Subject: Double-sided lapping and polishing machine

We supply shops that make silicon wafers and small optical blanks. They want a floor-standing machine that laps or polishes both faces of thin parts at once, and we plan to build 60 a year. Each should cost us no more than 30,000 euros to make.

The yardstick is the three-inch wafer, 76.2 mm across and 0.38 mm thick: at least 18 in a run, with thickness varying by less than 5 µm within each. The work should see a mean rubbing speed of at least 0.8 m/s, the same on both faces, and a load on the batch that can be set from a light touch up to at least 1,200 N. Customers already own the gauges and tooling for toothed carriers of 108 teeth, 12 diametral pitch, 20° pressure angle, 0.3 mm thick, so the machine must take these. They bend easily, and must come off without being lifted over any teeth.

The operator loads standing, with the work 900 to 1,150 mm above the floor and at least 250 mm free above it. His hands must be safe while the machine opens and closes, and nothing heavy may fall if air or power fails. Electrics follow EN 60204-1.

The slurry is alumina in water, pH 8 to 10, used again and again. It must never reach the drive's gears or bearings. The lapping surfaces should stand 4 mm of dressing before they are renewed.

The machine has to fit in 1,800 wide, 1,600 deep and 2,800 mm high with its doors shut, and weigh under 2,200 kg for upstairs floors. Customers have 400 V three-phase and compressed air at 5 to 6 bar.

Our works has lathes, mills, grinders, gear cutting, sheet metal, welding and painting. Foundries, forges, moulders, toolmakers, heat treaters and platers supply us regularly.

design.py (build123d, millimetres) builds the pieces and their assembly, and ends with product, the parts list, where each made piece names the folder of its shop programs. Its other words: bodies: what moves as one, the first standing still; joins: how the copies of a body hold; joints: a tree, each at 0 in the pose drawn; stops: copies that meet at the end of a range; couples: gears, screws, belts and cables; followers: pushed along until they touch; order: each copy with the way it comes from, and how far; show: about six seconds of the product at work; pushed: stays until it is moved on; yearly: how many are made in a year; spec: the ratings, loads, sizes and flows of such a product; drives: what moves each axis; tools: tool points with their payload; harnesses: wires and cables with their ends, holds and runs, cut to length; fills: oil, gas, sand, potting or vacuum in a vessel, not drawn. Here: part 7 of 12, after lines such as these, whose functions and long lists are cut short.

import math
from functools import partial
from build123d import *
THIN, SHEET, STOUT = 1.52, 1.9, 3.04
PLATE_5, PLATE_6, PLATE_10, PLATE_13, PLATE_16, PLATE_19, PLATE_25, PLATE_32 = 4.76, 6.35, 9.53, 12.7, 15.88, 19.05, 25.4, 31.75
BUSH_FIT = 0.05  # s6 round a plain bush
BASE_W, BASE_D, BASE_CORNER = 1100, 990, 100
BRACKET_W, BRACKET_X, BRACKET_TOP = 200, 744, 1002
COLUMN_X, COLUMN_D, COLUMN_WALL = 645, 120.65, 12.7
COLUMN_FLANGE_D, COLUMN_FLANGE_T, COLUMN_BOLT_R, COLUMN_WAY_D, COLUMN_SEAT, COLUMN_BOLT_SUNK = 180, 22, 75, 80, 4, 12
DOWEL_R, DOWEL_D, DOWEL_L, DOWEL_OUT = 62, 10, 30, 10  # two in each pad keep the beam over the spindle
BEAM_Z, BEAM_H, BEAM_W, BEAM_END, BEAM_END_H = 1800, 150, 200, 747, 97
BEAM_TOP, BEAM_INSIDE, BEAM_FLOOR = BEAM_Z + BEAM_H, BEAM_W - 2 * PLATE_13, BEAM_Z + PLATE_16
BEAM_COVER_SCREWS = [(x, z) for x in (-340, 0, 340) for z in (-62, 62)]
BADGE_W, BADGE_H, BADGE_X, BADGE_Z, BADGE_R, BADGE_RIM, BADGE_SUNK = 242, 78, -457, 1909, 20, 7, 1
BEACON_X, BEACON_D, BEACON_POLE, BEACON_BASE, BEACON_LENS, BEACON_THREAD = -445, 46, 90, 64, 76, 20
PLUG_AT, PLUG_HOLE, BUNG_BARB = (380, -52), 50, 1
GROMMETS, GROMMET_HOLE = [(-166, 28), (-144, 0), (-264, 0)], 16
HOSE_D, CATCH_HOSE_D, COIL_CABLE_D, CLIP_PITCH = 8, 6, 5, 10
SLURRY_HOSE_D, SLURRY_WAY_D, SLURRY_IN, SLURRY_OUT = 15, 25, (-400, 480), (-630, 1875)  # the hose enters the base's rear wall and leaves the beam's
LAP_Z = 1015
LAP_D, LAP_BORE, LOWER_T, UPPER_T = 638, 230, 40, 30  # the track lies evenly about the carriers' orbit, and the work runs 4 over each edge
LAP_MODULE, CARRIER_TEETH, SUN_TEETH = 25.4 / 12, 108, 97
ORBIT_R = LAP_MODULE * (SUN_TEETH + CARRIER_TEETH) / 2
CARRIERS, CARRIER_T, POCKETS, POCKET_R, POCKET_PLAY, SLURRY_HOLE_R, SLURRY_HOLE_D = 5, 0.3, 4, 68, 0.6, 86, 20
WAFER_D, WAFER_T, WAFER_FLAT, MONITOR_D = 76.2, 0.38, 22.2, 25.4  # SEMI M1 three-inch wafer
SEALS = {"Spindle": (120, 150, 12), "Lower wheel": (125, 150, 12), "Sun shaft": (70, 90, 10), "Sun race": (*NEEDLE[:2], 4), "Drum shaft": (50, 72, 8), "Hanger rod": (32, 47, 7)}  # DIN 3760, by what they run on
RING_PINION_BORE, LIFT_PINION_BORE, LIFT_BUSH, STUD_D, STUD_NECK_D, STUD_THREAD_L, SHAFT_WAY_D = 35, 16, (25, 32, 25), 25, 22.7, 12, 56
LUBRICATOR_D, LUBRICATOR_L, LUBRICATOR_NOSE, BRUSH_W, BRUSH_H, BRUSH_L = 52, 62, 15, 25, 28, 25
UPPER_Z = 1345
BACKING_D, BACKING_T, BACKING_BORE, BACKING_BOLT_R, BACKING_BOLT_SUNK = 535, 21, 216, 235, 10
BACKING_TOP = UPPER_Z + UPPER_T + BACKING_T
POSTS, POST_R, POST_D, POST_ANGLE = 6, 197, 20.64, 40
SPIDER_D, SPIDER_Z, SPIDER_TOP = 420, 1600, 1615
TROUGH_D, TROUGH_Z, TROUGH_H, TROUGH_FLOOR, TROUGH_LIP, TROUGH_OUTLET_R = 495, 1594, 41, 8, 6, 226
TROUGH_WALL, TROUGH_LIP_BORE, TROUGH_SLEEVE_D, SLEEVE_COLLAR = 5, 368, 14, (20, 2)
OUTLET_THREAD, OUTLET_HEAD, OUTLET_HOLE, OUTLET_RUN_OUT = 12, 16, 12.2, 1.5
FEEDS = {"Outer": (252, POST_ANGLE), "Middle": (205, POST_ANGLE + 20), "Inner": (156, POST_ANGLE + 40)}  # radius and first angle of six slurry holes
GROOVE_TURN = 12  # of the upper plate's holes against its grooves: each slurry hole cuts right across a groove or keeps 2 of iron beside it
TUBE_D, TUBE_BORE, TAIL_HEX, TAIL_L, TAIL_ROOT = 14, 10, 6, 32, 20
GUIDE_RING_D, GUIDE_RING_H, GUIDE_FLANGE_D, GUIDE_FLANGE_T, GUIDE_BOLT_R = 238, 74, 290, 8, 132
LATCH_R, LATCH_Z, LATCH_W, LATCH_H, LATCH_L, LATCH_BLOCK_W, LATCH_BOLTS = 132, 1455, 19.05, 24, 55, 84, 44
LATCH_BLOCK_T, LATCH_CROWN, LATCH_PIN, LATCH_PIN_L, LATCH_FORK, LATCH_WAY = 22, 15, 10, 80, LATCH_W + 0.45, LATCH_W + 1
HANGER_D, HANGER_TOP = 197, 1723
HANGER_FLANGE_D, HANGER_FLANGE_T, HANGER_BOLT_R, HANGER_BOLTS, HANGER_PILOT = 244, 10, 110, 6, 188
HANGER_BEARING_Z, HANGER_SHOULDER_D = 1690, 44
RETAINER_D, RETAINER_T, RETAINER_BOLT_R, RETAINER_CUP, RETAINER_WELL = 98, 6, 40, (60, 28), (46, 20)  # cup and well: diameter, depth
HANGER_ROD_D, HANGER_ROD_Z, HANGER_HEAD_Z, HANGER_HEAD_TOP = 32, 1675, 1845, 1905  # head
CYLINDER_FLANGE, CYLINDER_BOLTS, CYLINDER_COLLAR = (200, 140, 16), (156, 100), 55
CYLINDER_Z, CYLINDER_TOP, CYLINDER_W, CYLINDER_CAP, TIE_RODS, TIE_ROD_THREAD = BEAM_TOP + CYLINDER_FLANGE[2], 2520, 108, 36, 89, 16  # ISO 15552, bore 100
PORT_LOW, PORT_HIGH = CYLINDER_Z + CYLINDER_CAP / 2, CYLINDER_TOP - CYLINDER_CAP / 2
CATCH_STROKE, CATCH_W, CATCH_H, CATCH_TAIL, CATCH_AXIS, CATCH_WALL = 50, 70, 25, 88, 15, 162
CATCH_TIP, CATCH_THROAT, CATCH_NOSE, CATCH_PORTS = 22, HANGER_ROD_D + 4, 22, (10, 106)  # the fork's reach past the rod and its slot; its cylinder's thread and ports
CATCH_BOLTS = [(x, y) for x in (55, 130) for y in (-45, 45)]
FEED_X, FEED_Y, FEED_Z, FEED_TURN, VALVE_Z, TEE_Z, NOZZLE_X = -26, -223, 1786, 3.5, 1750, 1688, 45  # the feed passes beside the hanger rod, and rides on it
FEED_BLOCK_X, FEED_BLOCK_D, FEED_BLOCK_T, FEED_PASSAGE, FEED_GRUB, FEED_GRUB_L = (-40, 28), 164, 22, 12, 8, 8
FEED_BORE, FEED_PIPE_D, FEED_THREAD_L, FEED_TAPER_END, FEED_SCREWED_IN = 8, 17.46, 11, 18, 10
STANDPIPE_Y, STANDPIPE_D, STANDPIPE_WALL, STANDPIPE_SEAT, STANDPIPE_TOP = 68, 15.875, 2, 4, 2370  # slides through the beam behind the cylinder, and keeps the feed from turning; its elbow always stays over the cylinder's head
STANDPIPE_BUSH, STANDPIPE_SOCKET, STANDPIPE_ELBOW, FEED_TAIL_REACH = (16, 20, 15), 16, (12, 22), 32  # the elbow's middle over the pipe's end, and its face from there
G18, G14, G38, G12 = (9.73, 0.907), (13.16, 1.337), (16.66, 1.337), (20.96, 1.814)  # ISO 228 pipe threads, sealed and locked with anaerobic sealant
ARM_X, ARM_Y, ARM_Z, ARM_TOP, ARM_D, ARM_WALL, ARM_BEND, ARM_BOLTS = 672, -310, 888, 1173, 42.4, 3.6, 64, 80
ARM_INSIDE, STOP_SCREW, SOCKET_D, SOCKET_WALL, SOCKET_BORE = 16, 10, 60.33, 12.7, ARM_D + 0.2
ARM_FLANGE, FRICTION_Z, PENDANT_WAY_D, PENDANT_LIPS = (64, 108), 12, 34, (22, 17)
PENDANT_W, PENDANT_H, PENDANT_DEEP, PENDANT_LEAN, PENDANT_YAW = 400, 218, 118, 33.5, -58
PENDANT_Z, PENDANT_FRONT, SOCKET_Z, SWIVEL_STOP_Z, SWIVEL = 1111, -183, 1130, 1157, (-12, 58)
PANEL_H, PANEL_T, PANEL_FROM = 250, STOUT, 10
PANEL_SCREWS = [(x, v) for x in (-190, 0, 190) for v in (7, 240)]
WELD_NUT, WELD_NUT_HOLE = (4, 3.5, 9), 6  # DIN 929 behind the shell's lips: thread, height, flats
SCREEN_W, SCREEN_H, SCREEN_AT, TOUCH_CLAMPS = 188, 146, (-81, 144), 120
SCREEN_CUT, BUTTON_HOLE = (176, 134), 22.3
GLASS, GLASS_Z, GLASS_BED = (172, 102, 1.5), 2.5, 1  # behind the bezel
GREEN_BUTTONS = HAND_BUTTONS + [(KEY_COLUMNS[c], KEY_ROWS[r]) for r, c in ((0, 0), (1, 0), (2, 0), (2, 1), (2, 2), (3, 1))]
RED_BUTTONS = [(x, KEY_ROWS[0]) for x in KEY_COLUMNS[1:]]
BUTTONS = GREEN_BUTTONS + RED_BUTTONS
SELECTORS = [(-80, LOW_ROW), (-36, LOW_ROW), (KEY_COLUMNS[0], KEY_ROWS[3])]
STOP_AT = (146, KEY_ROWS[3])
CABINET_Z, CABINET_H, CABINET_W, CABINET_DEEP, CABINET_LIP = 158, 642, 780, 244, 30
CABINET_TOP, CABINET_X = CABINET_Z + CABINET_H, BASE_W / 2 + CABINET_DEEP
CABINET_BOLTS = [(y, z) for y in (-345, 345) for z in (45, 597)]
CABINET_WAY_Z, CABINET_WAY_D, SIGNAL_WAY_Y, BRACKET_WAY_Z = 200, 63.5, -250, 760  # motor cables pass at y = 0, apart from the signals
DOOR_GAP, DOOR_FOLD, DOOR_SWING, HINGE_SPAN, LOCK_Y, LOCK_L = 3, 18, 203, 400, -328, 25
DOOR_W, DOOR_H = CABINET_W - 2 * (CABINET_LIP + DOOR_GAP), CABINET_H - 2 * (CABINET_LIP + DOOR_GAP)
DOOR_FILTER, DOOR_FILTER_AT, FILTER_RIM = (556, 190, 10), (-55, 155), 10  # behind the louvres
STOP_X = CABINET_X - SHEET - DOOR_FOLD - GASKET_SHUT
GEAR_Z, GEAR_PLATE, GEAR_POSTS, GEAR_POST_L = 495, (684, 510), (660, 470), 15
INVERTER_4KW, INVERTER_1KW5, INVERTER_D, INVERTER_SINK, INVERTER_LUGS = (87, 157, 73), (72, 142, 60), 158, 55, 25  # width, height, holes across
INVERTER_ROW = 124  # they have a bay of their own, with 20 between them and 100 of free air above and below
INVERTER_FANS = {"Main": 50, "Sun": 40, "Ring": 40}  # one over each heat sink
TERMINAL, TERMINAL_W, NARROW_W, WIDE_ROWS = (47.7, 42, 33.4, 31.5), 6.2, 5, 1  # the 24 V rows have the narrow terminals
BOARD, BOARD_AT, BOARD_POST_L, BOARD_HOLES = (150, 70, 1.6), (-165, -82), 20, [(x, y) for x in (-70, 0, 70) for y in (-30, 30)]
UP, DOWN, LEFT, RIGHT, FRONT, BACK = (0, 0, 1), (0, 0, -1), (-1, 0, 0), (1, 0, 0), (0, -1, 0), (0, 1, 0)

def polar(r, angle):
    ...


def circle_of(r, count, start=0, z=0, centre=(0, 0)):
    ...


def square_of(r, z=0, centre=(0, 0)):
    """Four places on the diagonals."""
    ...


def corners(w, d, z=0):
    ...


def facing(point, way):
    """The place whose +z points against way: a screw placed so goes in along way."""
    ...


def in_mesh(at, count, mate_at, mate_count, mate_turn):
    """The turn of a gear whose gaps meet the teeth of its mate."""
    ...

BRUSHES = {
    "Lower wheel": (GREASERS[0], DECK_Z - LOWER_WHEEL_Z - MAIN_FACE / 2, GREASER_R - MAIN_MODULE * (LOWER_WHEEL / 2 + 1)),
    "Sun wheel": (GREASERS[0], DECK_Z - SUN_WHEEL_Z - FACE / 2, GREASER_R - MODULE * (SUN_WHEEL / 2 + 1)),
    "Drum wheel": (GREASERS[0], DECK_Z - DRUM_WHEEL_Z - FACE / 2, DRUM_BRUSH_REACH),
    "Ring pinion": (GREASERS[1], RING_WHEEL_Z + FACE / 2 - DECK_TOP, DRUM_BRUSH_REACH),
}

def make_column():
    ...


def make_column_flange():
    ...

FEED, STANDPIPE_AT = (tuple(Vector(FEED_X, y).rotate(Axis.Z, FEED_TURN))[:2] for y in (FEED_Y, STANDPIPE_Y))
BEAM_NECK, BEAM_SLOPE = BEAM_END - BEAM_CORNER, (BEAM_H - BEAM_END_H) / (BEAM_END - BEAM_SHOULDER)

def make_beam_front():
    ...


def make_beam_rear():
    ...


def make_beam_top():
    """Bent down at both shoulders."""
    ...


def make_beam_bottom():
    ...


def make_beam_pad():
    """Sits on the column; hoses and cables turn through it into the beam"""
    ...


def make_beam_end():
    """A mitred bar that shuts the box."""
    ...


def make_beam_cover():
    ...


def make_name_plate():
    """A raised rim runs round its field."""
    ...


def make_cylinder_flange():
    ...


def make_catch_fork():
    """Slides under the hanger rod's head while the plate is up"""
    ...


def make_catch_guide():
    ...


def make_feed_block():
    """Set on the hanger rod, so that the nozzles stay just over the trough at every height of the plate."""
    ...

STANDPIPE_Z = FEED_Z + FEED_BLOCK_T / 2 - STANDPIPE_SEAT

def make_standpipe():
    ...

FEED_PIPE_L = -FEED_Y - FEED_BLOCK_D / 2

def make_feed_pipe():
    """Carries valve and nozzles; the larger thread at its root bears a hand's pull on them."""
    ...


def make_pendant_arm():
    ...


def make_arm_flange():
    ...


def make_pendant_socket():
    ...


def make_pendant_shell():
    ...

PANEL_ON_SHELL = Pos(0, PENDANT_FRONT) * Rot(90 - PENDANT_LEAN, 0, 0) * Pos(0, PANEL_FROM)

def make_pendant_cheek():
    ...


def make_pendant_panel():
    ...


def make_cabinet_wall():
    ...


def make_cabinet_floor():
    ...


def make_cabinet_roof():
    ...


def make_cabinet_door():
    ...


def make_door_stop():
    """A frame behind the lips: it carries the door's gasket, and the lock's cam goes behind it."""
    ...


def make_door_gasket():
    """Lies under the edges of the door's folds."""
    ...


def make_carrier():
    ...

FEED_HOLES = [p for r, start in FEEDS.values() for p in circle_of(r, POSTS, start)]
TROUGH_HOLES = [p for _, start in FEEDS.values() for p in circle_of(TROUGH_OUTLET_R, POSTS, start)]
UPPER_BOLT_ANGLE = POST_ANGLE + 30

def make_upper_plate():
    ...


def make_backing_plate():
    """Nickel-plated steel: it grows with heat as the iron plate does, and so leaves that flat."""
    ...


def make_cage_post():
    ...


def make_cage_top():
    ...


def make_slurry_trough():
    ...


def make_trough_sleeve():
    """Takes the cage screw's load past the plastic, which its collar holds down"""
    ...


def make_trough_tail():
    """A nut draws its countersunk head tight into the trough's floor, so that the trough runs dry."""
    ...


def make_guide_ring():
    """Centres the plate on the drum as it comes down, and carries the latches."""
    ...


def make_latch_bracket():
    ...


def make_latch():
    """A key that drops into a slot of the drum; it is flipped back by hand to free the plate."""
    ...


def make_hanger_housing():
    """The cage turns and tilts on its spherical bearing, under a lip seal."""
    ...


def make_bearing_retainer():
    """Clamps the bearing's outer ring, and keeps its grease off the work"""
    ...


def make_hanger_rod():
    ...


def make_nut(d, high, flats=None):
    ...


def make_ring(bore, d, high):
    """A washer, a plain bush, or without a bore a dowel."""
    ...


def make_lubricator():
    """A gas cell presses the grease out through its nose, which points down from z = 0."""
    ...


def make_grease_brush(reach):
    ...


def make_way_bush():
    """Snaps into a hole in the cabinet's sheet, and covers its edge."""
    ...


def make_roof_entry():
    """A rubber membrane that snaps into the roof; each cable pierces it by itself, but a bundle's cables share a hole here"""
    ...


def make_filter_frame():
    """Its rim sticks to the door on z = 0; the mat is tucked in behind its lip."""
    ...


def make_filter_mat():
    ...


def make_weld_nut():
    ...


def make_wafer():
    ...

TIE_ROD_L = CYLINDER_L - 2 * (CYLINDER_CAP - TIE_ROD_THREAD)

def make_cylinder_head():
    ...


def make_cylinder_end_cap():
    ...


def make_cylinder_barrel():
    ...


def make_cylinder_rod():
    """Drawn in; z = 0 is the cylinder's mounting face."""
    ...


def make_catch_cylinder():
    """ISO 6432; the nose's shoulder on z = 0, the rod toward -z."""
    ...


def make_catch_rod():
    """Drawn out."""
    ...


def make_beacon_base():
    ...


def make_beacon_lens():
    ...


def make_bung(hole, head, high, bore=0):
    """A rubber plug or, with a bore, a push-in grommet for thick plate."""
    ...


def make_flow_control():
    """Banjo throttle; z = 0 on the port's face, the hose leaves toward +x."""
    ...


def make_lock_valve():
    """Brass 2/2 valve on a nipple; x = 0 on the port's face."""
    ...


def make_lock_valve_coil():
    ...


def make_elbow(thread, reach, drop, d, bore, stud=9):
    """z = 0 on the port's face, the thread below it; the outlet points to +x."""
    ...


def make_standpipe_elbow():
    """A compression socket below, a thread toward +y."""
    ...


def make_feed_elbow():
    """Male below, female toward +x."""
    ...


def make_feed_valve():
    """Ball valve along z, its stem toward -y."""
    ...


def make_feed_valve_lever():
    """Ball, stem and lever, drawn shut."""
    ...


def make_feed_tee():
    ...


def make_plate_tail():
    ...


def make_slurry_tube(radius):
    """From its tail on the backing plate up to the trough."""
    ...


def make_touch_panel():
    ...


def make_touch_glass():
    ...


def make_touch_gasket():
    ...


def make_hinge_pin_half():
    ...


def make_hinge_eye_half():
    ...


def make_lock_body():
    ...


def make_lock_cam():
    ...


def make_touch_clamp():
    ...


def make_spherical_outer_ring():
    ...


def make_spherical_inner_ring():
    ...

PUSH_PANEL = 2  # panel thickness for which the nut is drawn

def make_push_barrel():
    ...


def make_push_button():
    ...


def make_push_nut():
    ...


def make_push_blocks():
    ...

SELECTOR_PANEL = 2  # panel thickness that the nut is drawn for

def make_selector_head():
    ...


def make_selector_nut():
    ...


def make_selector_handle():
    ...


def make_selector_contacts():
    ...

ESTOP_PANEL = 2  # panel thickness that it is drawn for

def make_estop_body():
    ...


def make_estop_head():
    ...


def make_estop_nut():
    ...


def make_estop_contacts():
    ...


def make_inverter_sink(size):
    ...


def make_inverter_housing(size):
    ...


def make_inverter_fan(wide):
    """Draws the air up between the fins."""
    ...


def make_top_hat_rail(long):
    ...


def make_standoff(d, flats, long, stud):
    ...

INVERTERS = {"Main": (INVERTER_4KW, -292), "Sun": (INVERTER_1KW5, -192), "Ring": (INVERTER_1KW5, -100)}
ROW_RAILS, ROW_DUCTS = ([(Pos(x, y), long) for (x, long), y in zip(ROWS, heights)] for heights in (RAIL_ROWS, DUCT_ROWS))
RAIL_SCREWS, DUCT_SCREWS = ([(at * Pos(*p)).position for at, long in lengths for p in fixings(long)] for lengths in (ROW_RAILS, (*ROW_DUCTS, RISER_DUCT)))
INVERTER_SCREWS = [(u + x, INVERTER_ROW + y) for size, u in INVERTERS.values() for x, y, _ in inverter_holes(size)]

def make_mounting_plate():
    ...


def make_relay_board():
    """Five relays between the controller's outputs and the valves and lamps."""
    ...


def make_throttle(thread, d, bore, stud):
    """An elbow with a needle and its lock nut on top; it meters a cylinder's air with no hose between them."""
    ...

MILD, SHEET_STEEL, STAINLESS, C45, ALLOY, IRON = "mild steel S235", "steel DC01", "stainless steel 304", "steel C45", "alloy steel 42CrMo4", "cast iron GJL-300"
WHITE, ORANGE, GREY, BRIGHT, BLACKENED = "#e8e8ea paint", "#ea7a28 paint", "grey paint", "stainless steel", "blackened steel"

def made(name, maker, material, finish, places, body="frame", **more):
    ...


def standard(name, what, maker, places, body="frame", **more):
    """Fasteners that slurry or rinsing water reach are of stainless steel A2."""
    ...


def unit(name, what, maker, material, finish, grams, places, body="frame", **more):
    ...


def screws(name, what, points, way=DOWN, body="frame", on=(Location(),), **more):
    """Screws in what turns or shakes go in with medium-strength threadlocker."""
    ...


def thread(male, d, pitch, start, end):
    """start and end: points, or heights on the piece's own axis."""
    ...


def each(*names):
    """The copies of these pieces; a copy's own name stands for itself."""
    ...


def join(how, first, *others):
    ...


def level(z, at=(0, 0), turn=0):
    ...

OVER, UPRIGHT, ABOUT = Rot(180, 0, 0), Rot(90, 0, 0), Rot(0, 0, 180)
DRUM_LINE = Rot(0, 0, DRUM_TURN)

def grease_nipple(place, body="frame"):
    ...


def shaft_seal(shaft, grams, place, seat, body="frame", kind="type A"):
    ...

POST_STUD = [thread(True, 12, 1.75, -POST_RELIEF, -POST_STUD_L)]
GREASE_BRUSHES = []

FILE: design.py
for bracket, z, reach in BRUSHES.values():
    unit("Lubricator", "automatic lubricator 60 ml, G1/4, open-gear grease for 6 months", make_lubricator, "PA6", "#d9c98a plastic", 115, [bracket * facing((PLATE_5, 0, z), LEFT)], threads=[thread(True, *G14, 0, -LUBRICATOR_NOSE)])
    GREASE_BRUSHES += unit(f"Grease brush {reach:.0f}", f"grease brush G1/4 on a stem, {reach:.0f} long", partial(make_grease_brush, reach), "PA6", "black plastic", 25, [bracket * Pos(0, 0, z)],
                           threads=[thread(False, *G14, (0, 0, 0), (-12, 0, 0))])

# ---------------------------------------------------------------- carriers and work
CARRIER_CENTRES = [polar(ORBIT_R, 360 * k / CARRIERS) for k in range(CARRIERS)]
CARRIER_AT = [level(LAP_Z, at, in_mesh(at, CARRIER_TEETH, (0, 0), SUN_TEETH, 0)) for at in CARRIER_CENTRES]
CARRIER_BODIES = [f"carrier {k + 1}" for k in range(CARRIERS)]
made("Carrier", make_carrier, "spring steel", BLACKENED, CARRIER_AT, CARRIER_BODIES)
for at, body in zip(CARRIER_AT, CARRIER_BODIES):
    unit("Wafer", "silicon wafer 76.2 x 0.38", make_wafer, "silicon", "#5a5c60 paint", 4, [at * Pos(p) for p in circle_of(POCKET_R, POCKETS)], body, prop=True)
unit("Monitor blank", "silicon blank 25.4 x 0.38", partial(make_ring, 0, MONITOR_D, WAFER_T), "silicon", "#5a5c60 paint", 0.45, CARRIER_AT, "orbit", prop=True)

# ---------------------------------------------------------------- columns and beam
COLUMNS = [(-COLUMN_X, 0), (COLUMN_X, 0)]
COLUMN_ENDS = [place for at in COLUMNS for place in (level(BRACKET_TOP, at), level(BEAM_Z, at) * OVER)]
made("Column", make_column, MILD, WHITE, [level(BRACKET_TOP + COLUMN_FLANGE_T - COLUMN_SEAT, at) for at in COLUMNS])
for k, flange in enumerate(made("Column flange", make_column_flange, MILD, WHITE, COLUMN_ENDS)):
    join("weld", flange, f"Column-{k // 2 + 1}")
screws("Column foot screw", "ISO4762 M12x30", square_of(COLUMN_BOLT_R, COLUMN_FLANGE_T - COLUMN_BOLT_SUNK), on=COLUMN_ENDS[::2])
screws("Column head screw", "ISO4762 M12x30", square_of(COLUMN_BOLT_R, COLUMN_FLANGE_T - COLUMN_BOLT_SUNK), on=COLUMN_ENDS[1::2])
made("Beam bottom", make_beam_bottom, MILD, WHITE, [level(BEAM_Z)])
made("Beam top", make_beam_top, MILD, WHITE, [level(BEAM_TOP - PLATE_16)])
made("Beam front", make_beam_front, MILD, WHITE, [Pos(0, -BEAM_INSIDE / 2, BEAM_Z) * UPRIGHT])
made("Beam rear", make_beam_rear, MILD, WHITE, [Pos(0, BEAM_W / 2, BEAM_Z) * UPRIGHT])
made("Beam pad", make_beam_pad, MILD, WHITE, [turn * Pos(COLUMN_X, 0, BEAM_Z) for turn in (ABOUT, Location())])
made("Beam end", make_beam_end, MILD, WHITE, [turn * Pos(BEAM_NECK, 0, BEAM_Z) for turn in (ABOUT, Location())])
for wall in ("Beam front", "Beam rear"):
    join("weld", wall, "Beam bottom", "Beam top", "Beam pad", "Beam end")
join("weld", "Beam pad", "Beam bottom")
for name, pads, ends in (("Column foot dowel", "Column pad", COLUMN_ENDS[::2]), ("Column head dowel", "Beam pad", COLUMN_ENDS[1::2])):
    for pad, end in zip(each(pads), ends):
        join("press", pad, *standard(name, f"ISO2338 {DOWEL_D}x{DOWEL_L}", partial(make_ring, 0, DOWEL_D, DOWEL_L), [end * Pos(p) for p in circle_of(DOWEL_R, 2, 90, DOWEL_OUT - DOWEL_L)]))
BEAM_HATCH = ABOUT * Pos(0, -BEAM_W / 2, BEAM_Z + BEAM_H / 2) * UPRIGHT
made("Beam cover", make_beam_cover, SHEET_STEEL, WHITE, [BEAM_HATCH])
screws("Beam cover screw", "ISO7380 M6x10 A2", [(*p, THIN) for p in BEAM_COVER_SCREWS], on=[BEAM_HATCH])
made("Name plate", make_name_plate, "acrylic", "black plastic", [Pos(BADGE_X, -BEAM_W / 2, BADGE_Z) * UPRIGHT])
join("glue", "Name plate", "Beam front")
BEACON = "signal lamp 46 mm on a pole, three-colour LED 24 V 3 W"
unit("Beacon base", BEACON, make_beacon_base, "ABS", "white plastic", 160, [Pos(BEACON_X, 0, BEAM_TOP)], threads=[thread(True, BEACON_THREAD, 1.5, 0, -14)])
unit("Beacon lens", BEACON, make_beacon_lens, "PC", "#dcdcdc plastic", 60, [Pos(BEACON_X, 0, BEAM_TOP + BEACON_POLE + BEACON_BASE)])
unit("Beam plug", "rubber hole plug 50, head 60", partial(make_bung, PLUG_HOLE, 60, 13), "rubber", "#4a4a4a rubber", 60, [level(BEAM_TOP, PLUG_AT)])
for name, bore, places in (("Hose grommet", HOSE_D, GROMMETS[:2]), ("Cable grommet", COIL_CABLE_D, GROMMETS[2:])):
    unit(name, f"push-in rubber grommet 16, bore {bore}", partial(make_bung, GROMMET_HOLE, 20, 2, bore), "rubber", "black rubber", 4, [level(BEAM_TOP, at) for at in places])
join("press", "Beam top", "Beam plug", "Hose grommet", "Cable grommet")
for wall, (x, z), y in (("Rear shell", SLURRY_IN, BASE_D / 2), ("Beam rear", SLURRY_OUT, BEAM_W / 2)):
    join("press", wall, *unit("Slurry grommet", f"push-in rubber grommet {SLURRY_WAY_D}, bore {SLURRY_HOSE_D}", partial(make_bung, SLURRY_WAY_D, SLURRY_WAY_D + 6, 2, SLURRY_HOSE_D), "rubber", "black rubber", 8, [facing((x, y, z), FRONT)]))

# ---------------------------------------------------------------- lift cylinder and safety catch
CYLINDER = "tie-rod air cylinder ISO 15552 100 x 400, low friction, cushioned, magnetic piston, 4418 N pull at 6 bar"
CAP_THREADS = [thread(False, *G12, (-CYLINDER_W / 2, 0, CYLINDER_CAP / 2), (14 - CYLINDER_W / 2, 0, CYLINDER_CAP / 2)), *(thread(False, 10, 1.5, p, (*p[:2], CYLINDER_CAP)) for p in corners(TIE_RODS, TIE_RODS))]
made("Cylinder flange", make_cylinder_flange, MILD, "black paint", [level(BEAM_TOP)])
screws("Cylinder screw", "ISO10642 M10x30", corners(TIE_RODS, TIE_RODS, BEAM_TOP), UP)
screws("Cylinder flange bolt", "ISO4762 M12x30", corners(*CYLINDER_BOLTS, CYLINDER_Z))
unit("Cylinder head", CYLINDER, make_cylinder_head, "aluminium", "#262626 paint", 1100, [level(CYLINDER_Z)], threads=CAP_THREADS)
unit("Cylinder barrel", CYLINDER, make_cylinder_barrel, "aluminium", "anodised aluminium", 1050, [level(CYLINDER_Z + CYLINDER_CAP)])
unit("Cylinder tie rod", CYLINDER, partial(make_ring, 0, 10, TIE_ROD_L), MILD, "zinc steel", 330, [Pos(p) for p in corners(TIE_RODS, TIE_RODS, CYLINDER_Z + CYLINDER_CAP - TIE_ROD_THREAD)],
     threads=[thread(True, 10, 1.5, TIE_ROD_THREAD, 0), thread(True, 10, 1.5, TIE_ROD_L - TIE_ROD_THREAD, TIE_ROD_L)])
unit("Cylinder end cap", CYLINDER, make_cylinder_end_cap, "aluminium", "#262626 paint", 1000, [level(CYLINDER_TOP) * OVER], threads=CAP_THREADS)
unit("Cylinder rod", CYLINDER, make_cylinder_rod, C45, "chrome", 2900, [level(CYLINDER_Z)], "lift", threads=[thread(True, 20, 1.5, -51, -91)])
standard("Rod nut", "ISO4035 M20x1.5", partial(make_nut, 20, 10), [level(HANGER_HEAD_TOP)], "lift")
made("Hanger rod", make_hanger_rod, C45, "chrome", [level(HANGER_ROD_Z)], "lift", threads=[thread(True, STUD_D, 1.5, HANGER_BEARING_Z - HANGER_ROD_Z, 0), thread(False, 20, 1.5, HANGER_HEAD_TOP - HANGER_ROD_Z, HANGER_HEAD_TOP - HANGER_ROD_Z - 34)])
TO_LEFT = Plane((0, 0, 0), DOWN, LEFT).location  # a fitting in a port that faces left, its outlet down
unit("Flow control", "one-way flow control G1/2, push-in 8", make_flow_control, "brass", "nickel", 110, [Pos(-CYLINDER_W / 2, 0, PORT_HIGH) * TO_LEFT], threads=[thread(True, *G12, 0, -10)])
LOCK_VALVE = "2/2 solenoid valve G1/4 on a G1/2 nipple, direct acting, tight both ways, normally closed, with poppet switch, 24 V 5 W"  # traps the air under the piston when power fails
unit("Lock valve", LOCK_VALVE, make_lock_valve, "brass", "brass", 190, [Pos(-CYLINDER_W / 2, 0, PORT_LOW)], threads=[thread(True, *G12, (0, 0, 0), (10, 0, 0)), thread(False, *G14, (-76, 0, 0), (-65, 0, 0))])
unit("Lock valve coil", LOCK_VALVE, make_lock_valve_coil, "PA6", "#dededa plastic", 90, [Pos(-CYLINDER_W / 2 - 53, 0, PORT_LOW + 12)])
unit("Lift throttle", "elbow needle throttle G1/4, both ways, 3 mm at most, push-in 8", partial(make_throttle, G14[0], 15, 7, 9), "brass", "nickel", 38, [Pos(-CYLINDER_W / 2 - 76, 0, PORT_LOW) * TO_LEFT], threads=[thread(True, *G14, 0, -9)])

CATCH_CYLINDER, CATCH_LINE = "round air cylinder ISO 6432 20 x 50, magnetic piston, 188 N at 6 bar", [Pos(CATCH_WALL, 0, BEAM_FLOOR + CATCH_AXIS) * Plane.YZ.location]
made("Catch fork", make_catch_fork, C45, BLACKENED, [level(BEAM_FLOOR)], "catch")
made("Catch guide", make_catch_guide, MILD, BLACKENED, [level(BEAM_FLOOR)])
screws("Catch screw", "ISO10642 M8x30", [(*p, BEAM_Z) for p in CATCH_BOLTS], UP)
unit("Catch cylinder", CATCH_CYLINDER, make_catch_cylinder, STAINLESS, BRIGHT, 170, CATCH_LINE, threads=[thread(True, CATCH_NOSE, 1.5, 0, -18), *(thread(False, *G18, (0, 13.5, z), (0, 6.5, z)) for z in CATCH_PORTS)])
unit("Catch cylinder rod", CATCH_CYLINDER, make_catch_rod, STAINLESS, "chrome", 60, CATCH_LINE, "catch", threads=[thread(True, 8, 1.25, CATCH_TAIL - CATCH_WALL + 4, CATCH_TAIL - CATCH_WALL - 16)])
standard("Catch rod nut", "ISO4035 M8", partial(make_nut, 8, 4), [CATCH_LINE[0] * level(CATCH_TAIL - CATCH_WALL)], "catch")

# ---------------------------------------------------------------- slurry feed
FEED_ARM, STUD_G14 = level(FEED_Z, turn=FEED_TURN), [thread(True, *G14, 0, -9)]
made("Feed block", make_feed_block, STAINLESS, BRIGHT, [FEED_ARM], "lift", threads=[thread(False, *G38, (FEED_X, -FEED_BLOCK_D / 2, 0), (FEED_X, 12 - FEED_BLOCK_D / 2, 0))])
screws("Feed block screw", f"ISO4026 M{FEED_GRUB}x{FEED_GRUB_L} A2", [(HANGER_ROD_D / 2 + FEED_GRUB_L, 0, 0)], LEFT, "lift", [FEED_ARM])
made("Standpipe", make_standpipe, STAINLESS, BRIGHT, [level(STANDPIPE_Z, STANDPIPE_AT)], "lift")
join("weld", "Standpipe", "Feed block")  # TIG, tight
unit("Standpipe bush", "dry-running polymer bush {} x {} x {}".format(*STANDPIPE_BUSH), partial(make_ring, STANDPIPE_BUSH[0] + 0.1, STANDPIPE_BUSH[1] + BUSH_FIT, STANDPIPE_BUSH[2]), "acetal (POM)", "grey plastic", 2.4,
     [level(BEAM_FLOOR - STANDPIPE_BUSH[2], STANDPIPE_AT)])
join("press", "Standpipe bush", "Beam bottom")
STANDPIPE_HEAD = level(STANDPIPE_TOP + STANDPIPE_ELBOW[0], STANDPIPE_AT)
unit("Standpipe elbow", "compression elbow for 5/8 tube, G1/4 female, stainless", make_standpipe_elbow, STAINLESS, BRIGHT, 110, [STANDPIPE_HEAD], "lift",
     threads=[thread(False, *G14, (0, STANDPIPE_ELBOW[1], 0), (0, STANDPIPE_ELBOW[1] - 11, 0))])
join("crimp", "Standpipe", "Standpipe elbow")  # a compression joint

made("Feed pipe", make_feed_pipe, STAINLESS, BRIGHT, [FEED_ARM * Pos(FEED_X, FEED_SCREWED_IN - FEED_BLOCK_D / 2) * UPRIGHT], "lift",
     threads=[thread(True, *G38, FEED_THREAD_L, 0), thread(True, *G14, FEED_PIPE_L - FEED_THREAD_L, FEED_PIPE_L)])
unit("Feed elbow", "street elbow G1/4, stainless", make_feed_elbow, STAINLESS, BRIGHT, 45, [level(VALVE_Z + 22, FEED, 90 + FEED_TURN)], "lift", threads=[*STUD_G14, thread(False, *G14, (20, 0, 14), (9, 0, 14))])
FEED_VALVE = "ball valve G1/4, stainless, with lever"
unit("Feed valve", FEED_VALVE, make_feed_valve, STAINLESS, BRIGHT, 120, [level(VALVE_Z, FEED)], "lift", threads=[thread(False, *G14, 22 * s, 12 * s) for s in (-1, 1)])
unit("Feed valve lever", FEED_VALVE, make_feed_valve_lever, STAINLESS, "#4a4a4a plastic", 35, [level(VALVE_Z, FEED)], "feed valve")
unit("Feed tee", "branch tee G1/4 with union, stainless", make_feed_tee, STAINLESS, BRIGHT, 150, [level(TEE_Z, FEED)], "lift",
     threads=[thread(True, *G14, VALVE_Z - 22 - TEE_Z, VALVE_Z - 13 - TEE_Z), *(thread(False, *G14, (26 * s, 0, 0), (16 * s, 0, 0)) for s in (-1, 1))])
unit("Feed nozzle", "elbow nozzle G1/4, stainless", partial(make_elbow, G14[0], NOZZLE_X - 26, 28, 18, 8), STAINLESS, BRIGHT, 50, [level(TEE_Z, FEED, a) * Pos(-26, 0) * TO_LEFT for a in (0, 180)], "lift", threads=STUD_G14)

# ---------------------------------------------------------------- upper plate and cage
CAGE, HEAD = [DRUM_LINE], "upper plate"
made("Upper plate", make_upper_plate, "ductile iron GJS-600", "ground steel", [DRUM_LINE * level(UPPER_Z, turn=-GROOVE_TURN)], HEAD)
made("Backing plate", make_backing_plate, MILD, "nickel", [DRUM_LINE * level(UPPER_Z + UPPER_T)], HEAD, threads=[thread(False, 12, 1.75, (x, y, BACKING_T), (x, y, 0)) for x, y, _ in circle_of(POST_R, POSTS, POST_ANGLE)])
screws("Upper plate screw", "ISO4762 M10x25 A2", circle_of(BACKING_BOLT_R, POSTS, UPPER_BOLT_ANGLE, BACKING_TOP - BACKING_BOLT_SUNK), body=HEAD, on=CAGE)
made("Cage post", make_cage_post, STAINLESS, "chrome", [DRUM_LINE * Pos(p) for p in circle_of(POST_R, POSTS, POST_ANGLE, BACKING_TOP)], HEAD, threads=POST_STUD)
made("Cage top", make_cage_top, STAINLESS, BRIGHT, [DRUM_LINE * level(SPIDER_Z)], HEAD)
made("Slurry trough", make_slurry_trough, "PVC", "#d2d2d4 plastic", [DRUM_LINE * level(TROUGH_Z)], HEAD)
made("Trough sleeve", make_trough_sleeve, STAINLESS, BRIGHT, [DRUM_LINE * Pos(p) for p in circle_of(POST_R, POSTS, POST_ANGLE, SPIDER_TOP)], HEAD)
screws("Cage screw", "ISO4762 M10x40 A2", circle_of(POST_R, POSTS, POST_ANGLE, SPIDER_TOP + TROUGH_LIP + SLEEVE_COLLAR[1]), body=HEAD, on=CAGE)
unit("Plate tail", "hose tail G1/8 for 10 mm bore, stainless", make_plate_tail, STAINLESS, BRIGHT, 20, [DRUM_LINE * level(BACKING_TOP, p[:2]) for p in FEED_HOLES], HEAD, threads=[thread(True, *G18, 0, -7)])
OUTLETS = [DRUM_LINE * level(TROUGH_Z, p[:2]) for p in TROUGH_HOLES]
made("Trough tail", make_trough_tail, STAINLESS, BRIGHT, OUTLETS, HEAD, threads=[thread(True, OUTLET_THREAD, 1, OUTLET_RUN_OUT, -TAIL_HEX)])
standard("Trough nut", f"ISO4035 M{OUTLET_THREAD}x1 A2", partial(make_nut, OUTLET_THREAD, TAIL_HEX), [at * OVER for at in OUTLETS], HEAD)
SLURRY_TUBES = []
for name, (radius, start) in FEEDS.items():
    places = [DRUM_LINE * Rot(0, 0, start + 360 * k / POSTS) * Pos(radius, 0, BACKING_TOP + TAIL_HEX) for k in range(POSTS)]
    SLURRY_TUBES += unit(f"{name} slurry tube", f"silicone hose 14 x 10, {name.lower()} length", partial(make_slurry_tube, radius), "silicone", "#cfcfcd rubber", 18, places, HEAD, tube=TUBE_D)
for tube, low, high in zip(SLURRY_TUBES, each("Plate tail"), each("Trough tail")):
    join("press", tube, low, high)

LATCHES = [DRUM_LINE * Rot(0, 0, a) * Pos(LATCH_R, 0, LATCH_Z) for a in (0, 180)]
LATCH_BODIES = ["front latch", "rear latch"]
made("Guide ring", make_guide_ring, STAINLESS, "chrome", [DRUM_LINE * level(BACKING_TOP)], HEAD)
screws("Guide ring screw", "ISO4762 M8x20 A2", square_of(GUIDE_BOLT_R, BACKING_TOP + GUIDE_FLANGE_T), body=HEAD, on=CAGE)
made("Latch bracket", make_latch_bracket, STAINLESS, BRIGHT, [at * level(BACKING_TOP + GUIDE_FLANGE_T - LATCH_Z) for at in LATCHES], HEAD)
screws("Latch bracket screw", "ISO10642 M8x20 A2", corners(2 * LATCH_R, LATCH_BOLTS, BACKING_TOP), UP, HEAD, CAGE)
made("Latch", make_latch, "stainless steel 420", BRIGHT, LATCHES, LATCH_BODIES)
standard("Latch pin", f"ISO2338 {LATCH_PIN}x{LATCH_PIN_L} A2", partial(make_ring, 0, LATCH_PIN, LATCH_PIN_L), [at * Pos(0, LATCH_PIN_L / 2) * UPRIGHT for at in LATCHES], HEAD)
for pin, bracket in zip(each("Latch pin"), each("Latch bracket")):
    join("press", pin, bracket)

HANGER_BEARING = "spherical roller bearing 22205, 25 x 52 x 18, 49 kN"
made("Hanger housing", make_hanger_housing, C45, "chrome", [DRUM_LINE * level(SPIDER_TOP)], HEAD)
screws("Hanger screw", "ISO4017 M10x25 A2", circle_of(HANGER_BOLT_R, HANGER_BOLTS, 0, SPIDER_TOP + HANGER_FLANGE_T), body=HEAD, on=CAGE)
unit("Hanger bearing outer", HANGER_BEARING, make_spherical_outer_ring, "bearing steel 100Cr6", "ground steel", 74, [level(HANGER_BEARING_Z)], HEAD)
unit("Hanger bearing inner", HANGER_BEARING, make_spherical_inner_ring, "bearing steel 100Cr6", "ground steel", 140, [level(HANGER_BEARING_Z)], "lift")
join("press", "Hanger bearing inner", "Hanger rod")
made("Bearing retainer", make_bearing_retainer, STAINLESS, BRIGHT, [DRUM_LINE * level(HANGER_BEARING_Z)], HEAD)
screws("Retainer screw", "ISO4762 M6x16 A2", square_of(RETAINER_BOLT_R, HANGER_BEARING_Z - RETAINER_T), UP, HEAD, CAGE)
grease_nipple(DRUM_LINE * level(HANGER_BEARING_Z - RETAINER_CUP[1]) * OVER, HEAD)
shaft_seal("Hanger rod", 12, level(HANGER_TOP - SEALS["Hanger rod"][2]), "Hanger housing", HEAD)

# ---------------------------------------------------------------- pendant
ARM_ROOT, PENDANT = Pos(BASE_W / 2, ARM_Y, ARM_Z), level(PENDANT_Z, (ARM_X, ARM_Y), PENDANT_YAW)
PANEL_FACE = PENDANT * PANEL_ON_SHELL * level(PANEL_T)
made("Pendant arm", make_pendant_arm, MILD, WHITE, [ARM_ROOT])
made("Arm flange", make_arm_flange, MILD, WHITE, [ARM_ROOT * Plane.YZ.location])
join("weld", "Pendant arm", "Arm flange")
screws("Arm screw", "ISO7380 M8x16 A2", [(PLATE_6, 0, s * ARM_BOLTS / 2) for s in (-1, 1)], LEFT, on=[ARM_ROOT])
made("Pendant socket", make_pendant_socket, MILD, WHITE, [PENDANT * level(SOCKET_Z - PENDANT_Z)], "pendant")
screws("Swivel stop screw", f"ISO7380 M{STOP_SCREW}x14", [(0, SOCKET_D / 2, SWIVEL_STOP_Z - PENDANT_Z)], FRONT, "pendant", [PENDANT])
screws("Swivel friction screw", "ISO4026 M6x10", [(0, ARM_D / 2 + 10, SOCKET_Z + FRICTION_Z - PENDANT_Z)], FRONT, "pendant", [PENDANT])
made("Pendant shell", make_pendant_shell, SHEET_STEEL, WHITE, [PENDANT], "pendant")
made("Pendant cheek", make_pendant_cheek, SHEET_STEEL, WHITE, [PENDANT * Plane.YZ.offset(x).location for x in (-PENDANT_W / 2, PENDANT_W / 2 - SHEET)], "pendant")
join("weld", "Pendant shell", "Pendant cheek", "Pendant socket")
made("Pendant panel", make_pendant_panel, "aluminium 5052-H32", "#161616 paint", [PENDANT * PANEL_ON_SHELL], "pendant")
unit("Panel nut", "hexagon weld nut DIN 929 M4", make_weld_nut, MILD, WHITE, 1.1, [PENDANT * PANEL_ON_SHELL * level(-SHEET, p) * OVER for p in PANEL_SCREWS], "pendant", threads=[thread(False, 4, 0.7, -0.6, WELD_NUT[1])])
join("weld", "Panel nut", "Pendant shell")
screws("Panel screw", "ISO7380 M4x10", PANEL_SCREWS, body="pendant", on=[PANEL_FACE], finish=BLACKENED)
TOUCH_PANEL = "touch panel 7 inch, cut-out 176 x 134, 24 V 8 W"
unit("Touch panel", TOUCH_PANEL, make_touch_panel, "ABS", "#c8c8ca plastic", 650, [PANEL_FACE * Pos(*SCREEN_AT)], "pendant")
unit("Touch panel glass", TOUCH_PANEL, make_touch_glass, "glass", "#3c3c3e plastic", 53, [PANEL_FACE * level(GLASS_Z, SCREEN_AT)], "pendant")
unit("Touch panel gasket", TOUCH_PANEL, make_touch_gasket, "rubber PU", "black rubber", 2, [PANEL_FACE * level(GLASS_Z - GLASS_BED, SCREEN_AT)], "pendant")
join("glue", "Touch panel gasket", "Touch panel", "Touch panel glass")  # it is adhesive on both sides
unit("Touch panel clamp", "panel clamp with screw M4", make_touch_clamp, MILD, "zinc steel", 8,
     [PANEL_FACE * level(-PANEL_T, SCREEN_AT, turn) * Pos(s * TOUCH_CLAMPS / 2, SCREEN_CUT[1] / 2) for turn in (0, 180) for s in (-1, 1)], "pendant")
join("clamp", "Touch panel clamp", "Touch panel")


def on_panel(points, z=0):
    return [PANEL_FACE * level(z, p) for p in points]


BUTTON = "industrial push button 22 mm, momentary, flush, 1 NO + 1 NC"
unit("Button barrel", BUTTON, make_push_barrel, "pa66", "#2a2a2a plastic", 12, on_panel(BUTTONS), "pendant", threads=[thread(True, 22, 1.5, -1, -14)])
unit("Green button", BUTTON, make_push_button, "pc", "#22c48e plastic", 2.5, on_panel(GREEN_BUTTONS), "pendant")
unit("Red button", BUTTON, make_push_button, "pc", "#d8302a plastic", 2.5, on_panel(RED_BUTTONS), "pendant")
unit("Button nut", BUTTON, make_push_nut, "pa66", "grey plastic", 3, on_panel(BUTTONS, PUSH_PANEL - PANEL_T), "pendant", threads=[thread(False, 22, 1.5, -2, -7)])
unit("Button contacts", BUTTON, make_push_blocks, "pa66", "grey plastic", 29, on_panel(BUTTONS), "pendant")
SELECTOR, SELECTOR_BODIES = "panel selector switch 22 mm, 2 positions, maintained, 1 NO", ["mode selector", "pump selector", "direction selector"]
unit("Selector head", SELECTOR, make_selector_head, "pa6", "#2a2a2a plastic", 12, on_panel(SELECTORS), "pendant", threads=[thread(True, 22, 1.5, -2, -16)])
unit("Selector knob", SELECTOR, make_selector_handle, "pa6", "black plastic", 7, on_panel(SELECTORS), SELECTOR_BODIES)
unit("Selector nut", SELECTOR, make_selector_nut, "pa6", "grey plastic", 2.5, on_panel(SELECTORS, SELECTOR_PANEL - PANEL_T), "pendant", threads=[thread(False, 22, 1.5, -2, -7)])
for contacts, head in zip(unit("Selector contacts", SELECTOR, make_selector_contacts, "pa6", "grey plastic", 20, on_panel(SELECTORS), "pendant"), each("Selector head")):
    join("press", contacts, head)  # the carrier latches onto the barrel
ESTOP = "emergency stop button 22 mm, 40 mm head, twist release, 2 NC"
unit("Emergency stop body", ESTOP, make_estop_body, "pa6", "#2a2a2a plastic", 14, on_panel([STOP_AT]), "pendant", threads=[thread(True, 22, 1.5, -13, -0.5)])
unit("Emergency stop", ESTOP, make_estop_head, "pa6", "#d02a24 plastic", 14, on_panel([STOP_AT]), "emergency stop")
unit("Emergency stop nut", ESTOP, make_estop_nut, "pa6", "grey plastic", 4, on_panel([STOP_AT], ESTOP_PANEL - PANEL_T), "pendant", threads=[thread(False, 22, 1.5, -8, -2)])
unit("Emergency stop contacts", ESTOP, make_estop_contacts, "pa6", "grey plastic", 28, on_panel([STOP_AT]), "pendant")

# ---------------------------------------------------------------- electrical cabinet
CABINET, CABINET_MIDDLE, ON_FLOOR = Pos(BASE_W / 2, 0, CABINET_Z), CABINET_Z + CABINET_H / 2, CABINET_Z + SHEET
DOOR = Pos(CABINET_X - SHEET, 0, CABINET_MIDDLE) * Plane.YZ.location
DOOR_PIN, LOCK = (CABINET_X + 6.5, (DOOR_W + DOOR_GAP) / 2), DOOR * Pos(LOCK_Y, 0, SHEET)
made("Cabinet wall", make_cabinet_wall, SHEET_STEEL, ORANGE, [CABINET])
made("Cabinet floor", make_cabinet_floor, SHEET_STEEL, ORANGE, [CABINET])
made("Cabinet roof", make_cabinet_roof, SHEET_STEEL, ORANGE, [CABINET * level(CABINET_H) * OVER])
made("Door stop", make_door_stop, SHEET_STEEL, ORANGE, [Pos(STOP_X - SHEET, 0, CABINET_MIDDLE) * Plane.YZ.location])
made("Door gasket", make_door_gasket, "foam", "black rubber", [Pos(STOP_X, 0, CABINET_MIDDLE) * Plane.YZ.location])
join("glue", "Door gasket", "Door stop")
join("weld", "Cabinet wall", "Cabinet floor", "Cabinet roof", "Door stop")
screws("Cabinet screw", "ISO4762 M8x12", [(SHEET, y, z) for y, z in CABINET_BOLTS], LEFT, on=[CABINET])
unit("Way bush", f"snap bushing for a hole of {CABINET_WAY_D}", make_way_bush, "PA6", "black plastic", 4, [facing((BASE_W / 2 + SHEET, y, CABINET_WAY_Z), LEFT) for y in (0, SIGNAL_WAY_Y)])
join("snap", "Cabinet wall", "Way bush")
unit("Roof grommet", f"membrane cable entry grommet IP66 for a hole of {CABINET_WAY_D}", make_roof_entry, "TPE", "grey rubber", 35, [Plane((COLUMN_X, 0, CABINET_TOP - SHEET), LEFT, DOWN).location])
join("snap", "Cabinet roof", "Roof grommet")
made("Cabinet door", make_cabinet_door, SHEET_STEEL, ORANGE, [DOOR], "cabinet door")
OUTLET_FILTER, BEHIND_LOUVRES = "exhaust air filter {} x {} x {}, washable mat G3 in a self-adhesive frame".format(*DOOR_FILTER), [DOOR * Pos(*DOOR_FILTER_AT) * OVER]
unit("Door filter frame", OUTLET_FILTER, make_filter_frame, "abs v0", "light grey plastic", 110, BEHIND_LOUVRES, "cabinet door")
unit("Door filter mat", OUTLET_FILTER, make_filter_mat, "foam", "white rubber", 30, BEHIND_LOUVRES, "cabinet door")
join("glue", "Door filter frame", "Cabinet door")
HINGE, HINGES = "weld-on bullet hinge 12 x 60 with flags, 30 kg a pair", [level(CABINET_MIDDLE + s * HINGE_SPAN / 2, DOOR_PIN, 90) for s in (-1, 1)]
unit("Hinge pin half", HINGE, make_hinge_pin_half, MILD, ORANGE, 38, HINGES)
unit("Hinge eye half", HINGE, make_hinge_eye_half, MILD, ORANGE, 25, HINGES, "cabinet door")
join("weld", "Hinge pin half", "Cabinet wall")
join("weld", "Hinge eye half", "Cabinet door")
CAM_LOCK = f"cam lock 16 x {LOCK_L}, cam 33, 2 keys"
unit("Lock body", CAM_LOCK, make_lock_body, "zinc", "chrome", 14, [LOCK], "cabinet door", threads=[thread(True, 16, 1, 0, -LOCK_L)])
unit("Lock nut", CAM_LOCK, partial(make_nut, 16, 2.5, 19), "zinc", "chrome", 2, [LOCK * level(-SHEET) * OVER], "cabinet door", threads=[thread(False, 16, 1, 0, 2.5)])
unit("Lock cam", CAM_LOCK, make_lock_cam, "zinc", "chrome", 26, [LOCK * Rot(0, 0, 90)], "door lock")

GEAR = Pos(BASE_W / 2 + SHEET + GEAR_POST_L, 0, GEAR_Z) * Plane.YZ.location
GEAR_FACE = GEAR * level(PLATE_5)
made("Mounting plate", make_mounting_plate, MILD, "zinc steel", [GEAR])
unit("Plate standoff", "hexagon standoff M8 x 15, male and female", partial(make_standoff, 8, 13, GEAR_POST_L, 11), MILD, "zinc steel", 17, [GEAR * Pos(p) for p in corners(*GEAR_POSTS, -GEAR_POST_L)],
     threads=[thread(True, 8, 1.25, 0, -11), thread(False, 8, 1.25, GEAR_POST_L, 4)])
screws("Mounting plate screw", "ISO7380 M8x14", corners(*GEAR_POSTS), on=[GEAR_FACE])
for (name, (size, x)), rating, grams in zip(INVERTERS.items(), ("4 kW, 400 V, 9.5 A", "1.5 kW, 400 V, 4.1 A", "1.5 kW, 400 V, 4.1 A"), ((600, 730), (470, 580), (470, 580))):
    what, at = f"frequency inverter {rating}, safe torque off, forced cooling, {size[0]} x {size[1]} x {INVERTER_D}", [GEAR_FACE * Pos(x, INVERTER_ROW)]
    unit(f"{name} inverter sink", what, partial(make_inverter_sink, size), "aluminium", "aluminium", grams[0], at)
    unit(f"{name} inverter", what, partial(make_inverter_housing, size), "pc-abs v0", "dark grey plastic", grams[1], at)
    unit(f"{name} inverter fan", what, partial(make_inverter_fan, INVERTER_FANS[name]), "PBT-GF30", "black plastic", 15, [at[0] * facing((0, (size[1] - INVERTER_LUGS) / 2, (INVERTER_SINK + 3) / 2), FRONT)])
screws("Inverter screw", "ISO7380 M4x8", INVERTER_SCREWS, on=[GEAR_FACE * level(3)])
RAILS = [unit(name, f"top-hat rail 35 x 7.5, EN 60715, {long} long", partial(make_top_hat_rail, long), MILD, "zinc steel", round(0.377 * long), [GEAR_FACE * at])[0]
         for name, (at, long) in zip(("Short top-hat rail", "Short top-hat rail", "Top-hat rail"), ROW_RAILS)]
screws("Rail screw", "ISO7380 M4x8", RAIL_SCREWS, on=[GEAR_FACE * level(1)])

RELAY_BOARD = GEAR_FACE * level(BOARD_POST_L, BOARD_AT)
made("Relay board", make_relay_board, "FR4", "green", [RELAY_BOARD])
unit("Board standoff", f"hexagon standoff M3 x {BOARD_POST_L}, male and female", partial(make_standoff, 3, 5.5, BOARD_POST_L, 6), "brass", "nickel", 4.4, [RELAY_BOARD * level(-BOARD_POST_L, at) for at in BOARD_HOLES],
     threads=[thread(True, 3, 0.5, 0, -6), thread(False, 3, 0.5, BOARD_POST_L, BOARD_POST_L - 6)])
screws("Board screw", "ISO7380 M3x6", [(*at, BOARD[2]) for at in BOARD_HOLES], on=[RELAY_BOARD])

BUTTON_NETS = "START PLATE_RAISE RING_RAISE RING_LOWER JOG RESET STOP PAUSE".split()
HAND_NETS = ["RIGHT_HELD", "RIGHT_FREE", "LEFT_HELD", "LEFT_FREE"]  # the closing and the opening contact of each two-hand button
SELECTOR_NETS, STOP_NETS = ["MODE", "PUMP_ON", "DIRECTION"], ["S11", "S12", "S21", "S22"]
TERMINAL_NETS = [  # the six rows, way by way; in one row, ways of one net are bridged; a word behind a stroke tells one wire of a net from the others
    "LIFT_U LIFT_V LIFT_W PE/mains PUMP_U PUMP_V PUMP_W PE/rows PE/main PE/sun PE/ring PE/supply".split(),
    ["F24V/field", "0V/field", *BUTTON_NETS, *HAND_NETS],
    [*SELECTOR_NETS, *STOP_NETS, *"PANEL_A PANEL_B PE/rows LOCK_COIL 0V/field F24V/field LOCK_SHUT HOLD_COIL 0V F24V HOLD_SHUT".split()],
    "F24V/field CATCH_SET F24V CATCH_DRAWN RED YELLOW GREEN 0V/field F24V PLATE_UP F24V PLATE_DOWN F24V LANDED_1 LANDED_2".split(),
    "F24V/field 0V/field TURNS F24V 0V RING_UP F24V 0V RING_DOWN F24V FRONT_SHUT_2 0V FRONT_SHUT_1 F24V 0V/earth PE/rows".split(),
    "CATCH 0V/field F24V/field LOAD_SET 0V LOAD_IS F24V AIR_OK F24V REAR_SHUT_2 0V REAR_SHUT_1".split(),
]


def net_of(word):
    return word.split("/")[0]


def terminal(word, narrow):
    """Name, kind, sizes and grams of the terminal for that net; an earth terminal's foot clamps the rail."""
    kind = "earth terminal" if net_of(word) == "PE" else "rail terminal"
    name, wide, amps, grams = (f"Narrow {kind}", NARROW_W, 24, 7) if narrow else (kind.capitalize(), TERMINAL_W, 32, 8.7)
    return name, f"{kind} 4 mm2 {amps} A, {wide} wide, two bridge shafts", (wide, *TERMINAL, 1), grams


ON_RAILS = [  # each rail from left to right: name, what it is, sizes, grams, count
    [("Main breaker", "circuit breaker 3-pole C20 400 V", (53.4, 85, 68, 45, 44, 3), 204, 1), ("Supply breaker", "circuit breaker 2-pole C2 400 V", (35.6, 85, 68, 45, 44, 2), 135, 1),
     ("Main contactor", "contactor 3-pole 25 A, 1 NC, coil 24 V DC", (45, 85, 97, 51, 67.9, 5), 253.7, 1), ("Inverter breaker", "circuit breaker 3-pole C10 400 V", (53.4, 85, 68, 45, 44, 3), 204, 1),
     ("Motor breaker", "motor protection circuit breaker 3-pole 0.4 to 0.63 A 400 V", (45, 85, 68, 45, 44, 3), 200, 2), ("Safety relay", "PLC safety relay, 6 in, 3 out, 45 wide, 24 V", (45, 100, 75), 220, 1)],
    [("Power supply", "rail power supply 400 V to 24 V 4 A 96 W", (70, 90, 68, 45, 44, 4), 270, 1),
     ("Two-hand relay", "configurable safety relay, two-hand ISO 13851 type IIIC with muting and valve monitoring, 8 in, 2 safety contacts, 45 wide, 24 V", (45, 100, 75), 230, 1),
     ("Controller", "PLC CPU, 14 in, 10 out, 110 wide, 24 V", (110, 100, 75), 415, 1),
     ("Digital module", "PLC input module, 8 in, 45 wide, 24 V", (45, 100, 75), 190, 1), ("Analogue module", "PLC analogue module, 4 in, 2 out, 45 wide, 24 V", (45, 100, 75), 220, 1)],
    [("Small contactor", "contactor 3-pole 9 A, 1 NC, coil 24 V DC", (45, 58, 73, 34.8, 51.1, 5), 129.6, 3), *((*terminal(word, number >= WIDE_ROWS), 1) for number, row in enumerate(TERMINAL_NETS) for word in row),
     ("Field fuse", "rail fuse holder 5 x 20 with fuse 2 A, 24 V", (2 * TERMINAL_W, *TERMINAL, 2), 22, 1)],
]
RAIL_DEVICES = {}  # each copy's sizes
